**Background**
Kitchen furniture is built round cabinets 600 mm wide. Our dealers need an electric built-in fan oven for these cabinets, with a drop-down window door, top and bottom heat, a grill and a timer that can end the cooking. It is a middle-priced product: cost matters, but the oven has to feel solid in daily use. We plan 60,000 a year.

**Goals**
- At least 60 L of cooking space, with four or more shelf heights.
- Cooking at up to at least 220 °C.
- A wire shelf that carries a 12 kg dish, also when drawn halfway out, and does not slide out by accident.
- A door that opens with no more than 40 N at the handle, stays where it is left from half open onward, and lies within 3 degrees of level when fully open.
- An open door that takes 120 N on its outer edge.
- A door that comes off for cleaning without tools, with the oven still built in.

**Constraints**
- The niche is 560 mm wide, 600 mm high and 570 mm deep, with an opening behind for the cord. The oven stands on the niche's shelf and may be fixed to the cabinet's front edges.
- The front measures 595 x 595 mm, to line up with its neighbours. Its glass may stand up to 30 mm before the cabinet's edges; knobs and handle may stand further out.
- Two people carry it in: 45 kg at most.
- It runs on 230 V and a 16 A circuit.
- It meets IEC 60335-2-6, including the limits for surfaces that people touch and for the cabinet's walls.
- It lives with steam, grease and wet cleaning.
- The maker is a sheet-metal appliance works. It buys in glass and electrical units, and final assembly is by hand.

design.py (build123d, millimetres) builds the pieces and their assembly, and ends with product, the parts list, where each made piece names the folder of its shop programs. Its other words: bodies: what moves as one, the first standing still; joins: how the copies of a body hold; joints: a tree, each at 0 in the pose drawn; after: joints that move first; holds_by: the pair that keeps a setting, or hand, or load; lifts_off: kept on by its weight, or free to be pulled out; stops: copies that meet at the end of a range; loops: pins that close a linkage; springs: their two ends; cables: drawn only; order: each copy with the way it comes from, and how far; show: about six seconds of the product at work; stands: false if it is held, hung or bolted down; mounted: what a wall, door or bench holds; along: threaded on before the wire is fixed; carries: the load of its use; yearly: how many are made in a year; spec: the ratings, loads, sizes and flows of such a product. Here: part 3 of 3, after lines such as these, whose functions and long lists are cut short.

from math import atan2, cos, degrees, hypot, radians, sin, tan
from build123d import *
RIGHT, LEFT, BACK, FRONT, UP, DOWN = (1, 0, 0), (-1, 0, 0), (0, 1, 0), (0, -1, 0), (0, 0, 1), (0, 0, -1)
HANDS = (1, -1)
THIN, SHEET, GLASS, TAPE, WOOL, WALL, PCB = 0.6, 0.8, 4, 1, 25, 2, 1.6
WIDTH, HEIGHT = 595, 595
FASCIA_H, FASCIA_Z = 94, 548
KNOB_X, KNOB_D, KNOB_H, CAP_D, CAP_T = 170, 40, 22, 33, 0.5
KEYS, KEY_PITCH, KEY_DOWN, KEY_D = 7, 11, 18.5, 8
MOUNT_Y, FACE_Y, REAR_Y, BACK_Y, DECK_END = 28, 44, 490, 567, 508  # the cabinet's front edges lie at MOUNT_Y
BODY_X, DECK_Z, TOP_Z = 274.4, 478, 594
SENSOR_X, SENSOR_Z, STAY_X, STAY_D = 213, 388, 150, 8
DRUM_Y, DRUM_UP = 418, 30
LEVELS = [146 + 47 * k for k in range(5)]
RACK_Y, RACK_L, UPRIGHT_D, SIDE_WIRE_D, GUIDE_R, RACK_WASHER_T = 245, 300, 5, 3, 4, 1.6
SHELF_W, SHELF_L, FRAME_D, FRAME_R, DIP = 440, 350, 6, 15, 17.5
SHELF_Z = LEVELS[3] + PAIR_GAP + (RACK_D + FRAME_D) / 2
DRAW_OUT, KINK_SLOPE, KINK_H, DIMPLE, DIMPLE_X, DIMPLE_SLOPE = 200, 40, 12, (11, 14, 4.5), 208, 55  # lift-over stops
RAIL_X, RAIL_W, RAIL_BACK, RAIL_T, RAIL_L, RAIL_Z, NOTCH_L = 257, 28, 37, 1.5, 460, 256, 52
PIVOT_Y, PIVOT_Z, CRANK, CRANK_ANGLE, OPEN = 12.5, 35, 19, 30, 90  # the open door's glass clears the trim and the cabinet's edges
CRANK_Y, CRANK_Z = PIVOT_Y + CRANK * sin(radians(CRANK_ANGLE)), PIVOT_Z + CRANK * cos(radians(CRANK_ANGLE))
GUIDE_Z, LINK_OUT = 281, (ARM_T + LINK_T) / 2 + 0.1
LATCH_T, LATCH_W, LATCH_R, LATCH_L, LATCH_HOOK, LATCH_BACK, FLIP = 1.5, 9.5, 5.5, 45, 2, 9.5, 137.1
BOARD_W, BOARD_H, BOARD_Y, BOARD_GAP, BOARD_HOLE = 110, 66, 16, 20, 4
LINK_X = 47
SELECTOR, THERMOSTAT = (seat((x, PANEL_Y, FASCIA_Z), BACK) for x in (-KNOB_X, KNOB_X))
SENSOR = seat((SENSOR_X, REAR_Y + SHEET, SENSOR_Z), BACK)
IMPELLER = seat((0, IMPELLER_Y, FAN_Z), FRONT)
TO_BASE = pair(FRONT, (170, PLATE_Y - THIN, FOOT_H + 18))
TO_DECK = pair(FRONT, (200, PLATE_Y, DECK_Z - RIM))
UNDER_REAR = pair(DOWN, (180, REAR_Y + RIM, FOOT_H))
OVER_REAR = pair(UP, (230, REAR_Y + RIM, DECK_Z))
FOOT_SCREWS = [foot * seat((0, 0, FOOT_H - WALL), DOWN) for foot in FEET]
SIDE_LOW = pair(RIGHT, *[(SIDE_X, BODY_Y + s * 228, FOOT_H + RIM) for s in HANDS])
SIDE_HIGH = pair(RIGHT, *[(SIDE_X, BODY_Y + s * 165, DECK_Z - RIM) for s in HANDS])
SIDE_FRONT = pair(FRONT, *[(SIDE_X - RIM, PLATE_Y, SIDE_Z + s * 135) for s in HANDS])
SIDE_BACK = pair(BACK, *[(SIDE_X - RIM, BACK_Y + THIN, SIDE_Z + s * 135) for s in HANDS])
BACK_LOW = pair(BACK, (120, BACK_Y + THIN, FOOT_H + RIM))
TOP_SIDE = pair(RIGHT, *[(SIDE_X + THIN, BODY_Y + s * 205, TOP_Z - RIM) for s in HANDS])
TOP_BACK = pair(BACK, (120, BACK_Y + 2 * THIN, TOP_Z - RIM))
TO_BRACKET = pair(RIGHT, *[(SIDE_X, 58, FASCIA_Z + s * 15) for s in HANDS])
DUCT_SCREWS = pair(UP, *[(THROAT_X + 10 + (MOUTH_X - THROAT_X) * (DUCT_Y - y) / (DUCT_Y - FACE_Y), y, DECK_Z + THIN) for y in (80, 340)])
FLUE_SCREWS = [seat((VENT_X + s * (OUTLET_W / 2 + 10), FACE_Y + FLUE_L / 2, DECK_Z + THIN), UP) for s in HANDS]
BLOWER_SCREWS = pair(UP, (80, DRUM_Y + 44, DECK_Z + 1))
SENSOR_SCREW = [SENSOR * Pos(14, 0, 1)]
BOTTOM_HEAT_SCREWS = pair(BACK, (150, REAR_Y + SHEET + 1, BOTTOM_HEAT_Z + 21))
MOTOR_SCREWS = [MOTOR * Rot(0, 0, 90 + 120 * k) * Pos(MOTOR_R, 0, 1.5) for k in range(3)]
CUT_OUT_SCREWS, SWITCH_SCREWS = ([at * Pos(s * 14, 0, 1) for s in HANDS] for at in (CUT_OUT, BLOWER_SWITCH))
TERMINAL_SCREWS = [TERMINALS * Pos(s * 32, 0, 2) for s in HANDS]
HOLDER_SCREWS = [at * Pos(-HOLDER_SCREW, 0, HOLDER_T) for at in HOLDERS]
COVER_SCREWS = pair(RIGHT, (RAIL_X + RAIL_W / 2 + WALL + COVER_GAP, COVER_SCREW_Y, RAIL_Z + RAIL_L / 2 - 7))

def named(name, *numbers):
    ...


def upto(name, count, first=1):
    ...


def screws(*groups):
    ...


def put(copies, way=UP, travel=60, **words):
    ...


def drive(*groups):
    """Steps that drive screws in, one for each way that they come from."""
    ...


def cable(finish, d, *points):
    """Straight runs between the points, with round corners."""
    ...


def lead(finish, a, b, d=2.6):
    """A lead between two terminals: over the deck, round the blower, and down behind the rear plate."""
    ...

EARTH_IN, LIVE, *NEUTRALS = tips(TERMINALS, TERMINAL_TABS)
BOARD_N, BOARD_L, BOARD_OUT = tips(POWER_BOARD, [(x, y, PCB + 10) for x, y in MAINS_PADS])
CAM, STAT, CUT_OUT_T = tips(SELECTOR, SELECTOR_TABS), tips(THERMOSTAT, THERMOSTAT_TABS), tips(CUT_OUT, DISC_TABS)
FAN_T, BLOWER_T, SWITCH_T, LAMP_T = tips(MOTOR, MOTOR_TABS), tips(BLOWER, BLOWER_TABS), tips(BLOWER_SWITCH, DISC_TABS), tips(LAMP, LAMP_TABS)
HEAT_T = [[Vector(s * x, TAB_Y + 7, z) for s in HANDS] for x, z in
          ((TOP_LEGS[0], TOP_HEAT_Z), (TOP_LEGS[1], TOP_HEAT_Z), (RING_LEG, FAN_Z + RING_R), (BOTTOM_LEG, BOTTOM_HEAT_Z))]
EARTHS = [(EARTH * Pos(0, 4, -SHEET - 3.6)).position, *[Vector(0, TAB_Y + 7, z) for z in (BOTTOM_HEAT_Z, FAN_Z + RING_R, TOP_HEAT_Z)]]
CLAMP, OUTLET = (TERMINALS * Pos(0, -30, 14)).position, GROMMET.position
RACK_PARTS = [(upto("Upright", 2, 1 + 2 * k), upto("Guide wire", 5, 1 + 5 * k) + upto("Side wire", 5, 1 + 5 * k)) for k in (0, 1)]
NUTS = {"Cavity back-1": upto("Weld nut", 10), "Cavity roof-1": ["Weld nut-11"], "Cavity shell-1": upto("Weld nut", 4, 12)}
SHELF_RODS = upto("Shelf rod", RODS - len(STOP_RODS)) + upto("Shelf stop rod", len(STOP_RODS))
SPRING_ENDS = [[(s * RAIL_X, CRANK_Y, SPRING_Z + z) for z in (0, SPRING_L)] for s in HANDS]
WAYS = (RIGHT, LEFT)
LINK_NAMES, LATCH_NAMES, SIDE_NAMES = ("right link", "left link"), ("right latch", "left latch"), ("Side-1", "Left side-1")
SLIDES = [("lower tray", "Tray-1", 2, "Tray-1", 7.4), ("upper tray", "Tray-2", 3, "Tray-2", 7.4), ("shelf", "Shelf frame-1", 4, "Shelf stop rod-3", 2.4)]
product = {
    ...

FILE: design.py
    "bodies": {
        "oven": ["Front plate-1"],
        "door": ["Outer pane-1", "Door frame-1", "Door cover-1", "Handle-1", *upto("Pane pad", 8),
                 *[copy for name in ("Pane holder", "Long pin", "Clip", "Hinge spacer", "Cushion", "Brake shoe", "Brake washer") for copy in upto(name, 4)],
                 *[f"{name}-{n}" for name in ("Inner pane", "Door rail", "Handle post", "Handle screw", "Hinge spring", "Spring washer") for n in (1, 2)],
                 *screws(HOLDER_SCREWS, COVER_SCREWS)],
        **{link: upto("Hinge link", 2, 1 + 2 * k) for k, link in enumerate(LINK_NAMES)},
        **{latch: [f"Hinge latch-{k + 1}"] for k, latch in enumerate(LATCH_NAMES)},
        "function knob": ["Knob-1", "Knob cap-1", "Knob ring-1", "Selector spindle-1"],
        "heat knob": ["Knob-2", "Knob cap-2", "Knob ring-2", "Thermostat spindle-1"],
        "fan": ["Fan shaft-1", "Impeller-1", "Impeller nut-1"],
        "drum": ["Blower drum-1"],
        "shelf": ["Shelf frame-1", *upto("Shelf bar", 2), *SHELF_RODS],
        "lower tray": ["Tray-1"],
        "upper tray": ["Tray-2"],
    },

    "joins": [
        # laser, spot and projection welds, before enamel, paint and zinc
        *[[a, b, "weld"] for a in ("Front plate-1", "Cavity back-1") for b in ("Cavity shell-1", "Cavity roof-1")],
        ["Cavity roof-1", "Cavity shell-1", "weld"], ["Heater cover-1", "Cavity shell-1", "weld"], ["Vent pipe-1", "Cavity roof-1", "weld"],
        *[[sheet, nut, "weld"] for sheet, nuts in NUTS.items() for nut in nuts],
        *[[f"Receiver stud-{k + 1}", f"Receiver-{k // 3 + 1}", "weld"] for k in range(6)],
        *[[rail, "Door frame-1", "weld"] for rail in upto("Door rail", 2)],
        *[[bracket, "Control panel-1", "weld"] for bracket in upto("Panel bracket", 2)],
        *[[wire, upright, "weld"] for uprights, wires in RACK_PARTS for wire in wires for upright in uprights],
        *[[wire, other, "weld"] for wire in SHELF_RODS for other in ("Shelf frame-1", "Shelf bar-1", "Shelf bar-2")],
        # silicone adhesive, which also keeps the glass off the steel; its layer has no thickness
        ["Outer pane-1", "Door frame-1", "glue"], ["Carrier-1", "Control panel-1", "glue"],
        ["Knob cap-1", "Knob-1", "glue"], ["Knob cap-2", "Knob-2", "glue"],
        # the foam tape's own adhesive faces
        ["Fascia glass-1", "Fascia tape-1", "glue"], ["Fascia tape-1", "Control panel-1", "glue"],
        # a knob's grip comes from the spring ring round its slit hub, more than from the press fit
        ["Knob-1", "Selector spindle-1", "press"], ["Knob-2", "Thermostat spindle-1", "press"], ["Knob ring-1", "Knob-1", "clamp"], ["Knob ring-2", "Knob-2", "clamp"],
        ["Bulb-1", "Lamp holder-1", "press"],  # the socket's spring contacts grip the bulb's pins
        *[[f"Pane pad-{k + 1}", f"Pane holder-{k // 2 + 1}", "press"] for k in range(8)],
        ["Grip-1", "Side-1", "snap"], ["Grip-2", "Left side-1", "snap"], *[[part, "Front plate-1", "snap"] for part in ["Door seal-1", *upto("Door buffer", 2)]],
        ["Lamp holder-1", "Cavity roof-1", "snap"], ["Grommet-1", "Back cover-1", "snap"],
        ["Tie wire-1", "Insulation wrap-1", "tie"], ["Tie wire-2", "Insulation wrap-1", "tie"],
        *[[part, "Display board-1", "solder"] for part in ["LED display-1", *upto("Touch spring", KEYS)]],
    ],
    "joints": [
        {"name": "door", "type": "hinge", "on": "oven", "moves": "door", "at": [0, PIVOT_Y, PIVOT_Z], "axis": RIGHT, "range": [0, OPEN], "holds_by": ["Brake shoe-1", "Hinge link-1"]},
        *[{"name": link, "type": "hinge", "on": "oven", "moves": link, "at": [s * RAIL_X, CRANK_Y, CRANK_Z], "axis": RIGHT} for link, s in zip(LINK_NAMES, HANDS)],
        *[{"name": latch, "type": "hinge", "on": "oven", "moves": latch, "at": [s * RAIL_X, CRANK_Y, CRANK_Z], "axis": RIGHT, "range": [0, FLIP], "after": {"door": OPEN}}
          for latch, s in zip(LATCH_NAMES, HANDS)],
        {"name": "function", "type": "hinge", "on": "oven", "moves": "function knob", "at": SELECTOR.position, "axis": BACK, "holds_by": ["Selector spindle-1", "Selector-1"]},
        {"name": "temperature", "type": "hinge", "on": "oven", "moves": "heat knob", "at": THERMOSTAT.position, "axis": BACK, "range": [0, 270], "holds_by": ["Thermostat spindle-1", "Thermostat-1"]},
        {"name": "fan", "type": "hinge", "on": "oven", "moves": "fan", "at": IMPELLER.position, "axis": BACK},
        {"name": "blower", "type": "hinge", "on": "oven", "moves": "drum", "at": [0, DRUM_Y, DECK_Z + DRUM_UP], "axis": RIGHT},
        # shelf and trays rest on their runners and lift over their stops; paired wires keep them from tipping, the side wires from slewing
        *[{"name": name, "type": "slide", "on": "oven", "moves": name, "at": [0, RACK_Y, LEVELS[wire - 1]], "axis": FRONT, "range": [-home, DRAW_OUT], "lifts_off": True, "after": {"door": OPEN}}
          for name, _, wire, _, home in SLIDES],
    ],
    "loops": [{"between": [link, "door"], "type": "slot", "at": [s * RAIL_X, CRANK_Y, GUIDE_Z], "axis": RIGHT, "along": UP} for link, s in zip(LINK_NAMES, HANDS)],
    "stops": [{"joint": "door", "at": 0, "between": ["Door rail-1", "Door buffer-1"]}, {"joint": "door", "at": OPEN, "between": ["Hinge link-1", "Long pin-2"]},
              *[{"joint": latch, "at": at, "between": [f"Hinge latch-{k + 1}", other]} for k, latch in enumerate(LATCH_NAMES)
                for at, other in ((0, f"Receiver stud-{1 + 3 * k}"), (FLIP, f"Hinge link-{1 + 2 * k}"))],
              *[{"joint": name, "at": at, "between": between} for name, front, wire, rear, home in SLIDES
                for at, between in ((-home, [rear, "Baffle-1"]), (DRAW_OUT, [front, f"Guide wire-{wire}"]))]],
    "springs": [{"copy": f"Hinge spring-{k + 1}", "from": ["door", low], "to": [link, high]} for k, (link, (low, high)) in enumerate(zip(LINK_NAMES, SPRING_ENDS))],
    # the harness is drawn without its receptacles and ties, and the cord's three cores end in the terminal block
    "cables": [
        cable("black rubber", 8, CLAMP, OUTLET + (0, 40, 0), (OUTLET.X, BACK_Y + 40, 4), (OUTLET.X - 150, BACK_Y + 40, 4)),
        # earth runs to the casing's stud and on to each element's flange, and so to the cavity
        *[lead("#9acd32 silicone", a, b) for a, b in zip([EARTH_IN, *EARTHS], EARTHS)],
        # live runs through the timer's relay to the selector, and for the elements through thermostat and cut-out
        *[lead("brown silicone", a, b) for a, b in [(LIVE, BOARD_L), (BOARD_OUT, CAM[0]), (CAM[1], LAMP_T[0]), (CAM[2], FAN_T[0]), (CAM[3], STAT[0]),
                                           (STAT[1], CUT_OUT_T[0]), (CUT_OUT_T[1], CAM[4])]],
        # a pole of its own in the selector runs the blower in every function; the disc thermostat across it gives the run-on
        *[lead("brown silicone", a, b) for a, b in [(LIVE, SWITCH_T[0]), (SWITCH_T[1], BLOWER_T[0]), *zip(CAM[9:], SWITCH_T)]],
        *[lead("red silicone", cam, ends[1]) for cam, ends in zip(CAM[5:], HEAT_T)],
        *[lead("blue silicone", end, NEUTRALS[k % 4]) for k, end in enumerate([BOARD_N, LAMP_T[1], FAN_T[1], BLOWER_T[1], *[ends[0] for ends in HEAT_T]])],
        cable("copper", 1, (THERMOSTAT * Pos(0, -8, 36)).position, (KNOB_X, 525, FASCIA_Z - 8), (SENSOR_X, 525, SENSOR_Z), SENSOR.position + (0, 6, 0)),  # capillary
        *[cable("grey plastic", 1.4, *[(-LINK_X - x, BOARD_Y + PCB + y, FASCIA_Z + 2.5 * (k - 1.5)) for x, y in ((0, 0), (0, 14), (14, 14), (14, 36), (0, 36), (0, BOARD_GAP + PCB))]) for k in range(4)],
    ],
    "order": [
        put("Cavity shell-1"), put("Cavity roof-1"), put("Cavity back-1", BACK), put("Front plate-1", FRONT), put("Heater cover-1", DOWN), put("Vent pipe-1"),
        put(NUTS["Cavity back-1"], BACK), put(NUTS["Cavity roof-1"]), put(NUTS["Cavity shell-1"][:2], RIGHT), put(NUTS["Cavity shell-1"][2:], LEFT),
        # the wool is wrapped round the cavity rather than slid on
        put("Insulation wrap-1", BACK, 450), put(upto("Tie wire", 2), in_place="tied"), put("Insulation blanket-1", BACK), put(upto("Stay", 2), BACK),
        put("Base-1", DOWN), put("Trim-1", FRONT), put(upto("Foot", 4), DOWN), *drive(TO_BASE, FOOT_SCREWS),
        {"group": "rear", "steps": [put("Rear plate-1"), put("Earth stud-1", FRONT), put("Earth nut-1", BACK), put("Earth lug-1", BACK), put("Earth nut-2", BACK),
                                    put(["Terminal block-1", "Cut-out-1"], BACK), *drive(TERMINAL_SCREWS, CUT_OUT_SCREWS)]},
        {"put": ["@rear"], "path": [[0, 25, 0], [0, 0, 500]]}, put(upto("Stay screw", 2), BACK), *drive(UNDER_REAR),
        put("Deck-1"), *drive(TO_DECK, OVER_REAR),
        put("Bottom element-1", BACK, 420), put("Sensor-1", BACK, 140), *drive(BOTTOM_HEAT_SCREWS, SENSOR_SCREW),
        {"put": ["Top element-1"], "path": [[0, -60, 0], [0, 0, -30], [0, -450, 0]]}, put("Ring element-1", FRONT, 500), put(upto("Cavity screw", 4, 5), FRONT, 450),
        {"put": ["Cavity screw-9"], "path": [[0, 0, -70], [0, -420, 0]]},
        *[{"put": [f"{name}-1"], "path": [[0, 0, -70], [0, -420, 0]]} for name in ("Lamp holder", "Bulb", "Lamp glass")],
        put(["Fan motor-1", "Fan shaft-1"], BACK, 130), *drive(MOTOR_SCREWS), put("Impeller-1", FRONT, 450), put("Impeller nut-1", FRONT, 450),
        put("Baffle-1", FRONT, 450), put(upto("Cavity screw", 4), FRONT, 450),
        put("Flue-1"), *drive(FLUE_SCREWS), put("Duct-1"), put(["Blower-1", "Blower drum-1"]), put("Blower thermostat-1"), *drive(DUCT_SCREWS, BLOWER_SCREWS, SWITCH_SCREWS),
        *[{"group": f"receiver {k + 1}", "steps": [put(f"Receiver-{k + 1}"), put(upto("Receiver stud", 3, 1 + 3 * k), way)]} for k, way in enumerate(WAYS)],
        *[{"group": f"side {k + 1}", "steps": [put(SIDE_NAMES[k]), put([f"Grip-{k + 1}", f"Mounting strip-{k + 1}"], way), put(f"@receiver {k + 1}", WAYS[1 - k]),
                                             put(upto("Rivet", 4, 1 + 4 * k) + upto("Strip rivet", 3, 1 + 3 * k), way)]} for k, way in enumerate(WAYS)],
        put("@side 1", RIGHT), put("@side 2", LEFT), *drive(SIDE_LOW, SIDE_HIGH, SIDE_FRONT),
        {"group": "display", "steps": [put("Display board-1"), put(["LED display-1", *upto("Touch spring", KEYS)], FRONT)]},
        {"group": "controls", "steps": [
            put("Control panel-1"), put(upto("Panel bracket", 2), BACK), put("Fascia tape-1", FRONT), put("Fascia glass-1", FRONT), put("Carrier-1", BACK), put("@display", BACK),
            put(upto("Board spacer", 4), BACK), put("Power board-1", BACK), put(upto("Board screw", 4), BACK),
            put(["Selector-1", "Selector spindle-1"], BACK, 90), put(["Thermostat-1", "Thermostat spindle-1"], BACK, 90), put(upto("Machine screw", 4), FRONT)]},
        put("@controls", FRONT, 100), *drive(TO_BRACKET),
        *[step for n in (1, 2) for step in (
            {"group": f"knob {n}", "steps": [put(f"Knob-{n}"), put(f"Knob ring-{n}", BACK), put(f"Knob cap-{n}", FRONT)]}, put(f"@knob {n}", FRONT))],
        put("Back cover-1", BACK), put("Grommet-1", BACK), put("Top cover-1"), *drive(SIDE_BACK, BACK_LOW, TOP_SIDE, TOP_BACK), put(["Door seal-1", *upto("Door buffer", 2)], FRONT),
        *[step for k, ((uprights, wires), s) in enumerate(zip(RACK_PARTS, HANDS)) for step in (
            {"group": f"rack {k + 1}", "steps": [put(uprights), put(wires, WAYS[1 - k])]}, {"put": [f"@rack {k + 1}"], "path": [[-25 * s, 0, 0], [0, -420, 0]]},
            put(upto("Rack washer", 2, 1 + 2 * k), WAYS[1 - k], 20), put(upto("Rack screw", 2, 1 + 2 * k), WAYS[1 - k], 20))],
        {"group": "shelf", "steps": [put("Shelf frame-1"), put(SHELF_RODS), put(upto("Shelf bar", 2), RIGHT, 450)]},
        put("@shelf", FRONT, 400, turn={"at": [0, RACK_Y + SHELF_L / 2, SHELF_Z], "axis": LEFT, "angle": 4}), {"put": upto("Tray", 2), "path": [[0, 0, 3], [0, -400, 0]]},
        *[{"group": f"hinge {k + 1}", "steps": [
            put(upto("Hinge link", 2, 1 + 2 * k)), put(f"Hinge spring-{k + 1}", DOWN, 450), put(f"Spring washer-{k + 1}", DOWN, 260), put(upto("Brake shoe", 2, 1 + 2 * k), DOWN, 260),
            *[put(washer, BACK) for washer in upto("Brake washer", 2, 1 + 2 * k)], put(f"Hinge arm-{k + 1}", DOWN), put(f"Hinge latch-{k + 1}", BACK, 160),
            put(f"Short pin-{k + 1}", WAYS[1 - k]), put(f"Clip-{k + 5}", FRONT)]} for k in (0, 1)],
        *[{"group": f"holder {k + 1}", "steps": [put(f"Pane holder-{k + 1}"), put(upto("Pane pad", 2, 1 + 2 * k), WAYS[1 - k % 2])]} for k in range(4)],
        # a fixture squeezes each spring while its guide pin goes in; here it is put in at its fitted length
        {"group": "door", "steps": [
            put("Door frame-1"), put(upto("Door rail", 2), BACK), put(upto("Cushion", 2, 3), FRONT), put("Outer pane-1", FRONT), put(upto("Cushion", 2), FRONT), put(upto("Handle post", 2), FRONT),
            put("Handle-1", FRONT), put(upto("Handle screw", 2), BACK), put("@hinge 1", DOWN, 450), put("@hinge 2", DOWN, 450), put(upto("Hinge spacer", 4), DOWN),
            put(named("Long pin", 1, 2), RIGHT), put(named("Long pin", 3, 4), LEFT), put(upto("Clip", 4), BACK),
            put("@holder 1", BACK), put("@holder 2", BACK), *drive(HOLDER_SCREWS[:2]), put(upto("Inner pane", 2), UP, 450),
            put("@holder 3"), put("@holder 4"), *drive(HOLDER_SCREWS[2:]), put("Door cover-1"), *drive(COVER_SCREWS)]},
        # the door is slid in half open on its flipped latches, which are then laid back over the studs
        put("@door", FRONT, 130),
    ],
    "show": [{"move": {"door": OPEN}, "seconds": 1.2}, {"move": {"shelf": DRAW_OUT}, "seconds": 0.7}, {"move": {"shelf": 0}, "seconds": 0.7}, {"move": {"door": 0}, "seconds": 1.2},
             {"move": {"function": 108, "temperature": 190}, "seconds": 0.8}, {"light": True, "seconds": 0.3}, {"move": {"fan": 1440, "blower": 1440}, "seconds": 2, "steady": True}],
    "carries": [{"on": SHELF_RODS, "newtons": 150}, {"on": ["Tray-1"], "newtons": 50}],
    "stands": False,
    "mounted": [*upto("Mounting strip", 2), *upto("Foot", 4)],  # four screws hold the strips to the cabinet, whose shelf carries the feet
    "spec": {"size": [WIDTH, None, HEIGHT], "grams": 38000, "volts": 230, "watts": 3200, "loads": [{"joint": "door", "newtons": 150}],
             "hot": {"Top element-1": 700, "Bottom element-1": 500, "Ring element-1": 500}},
}
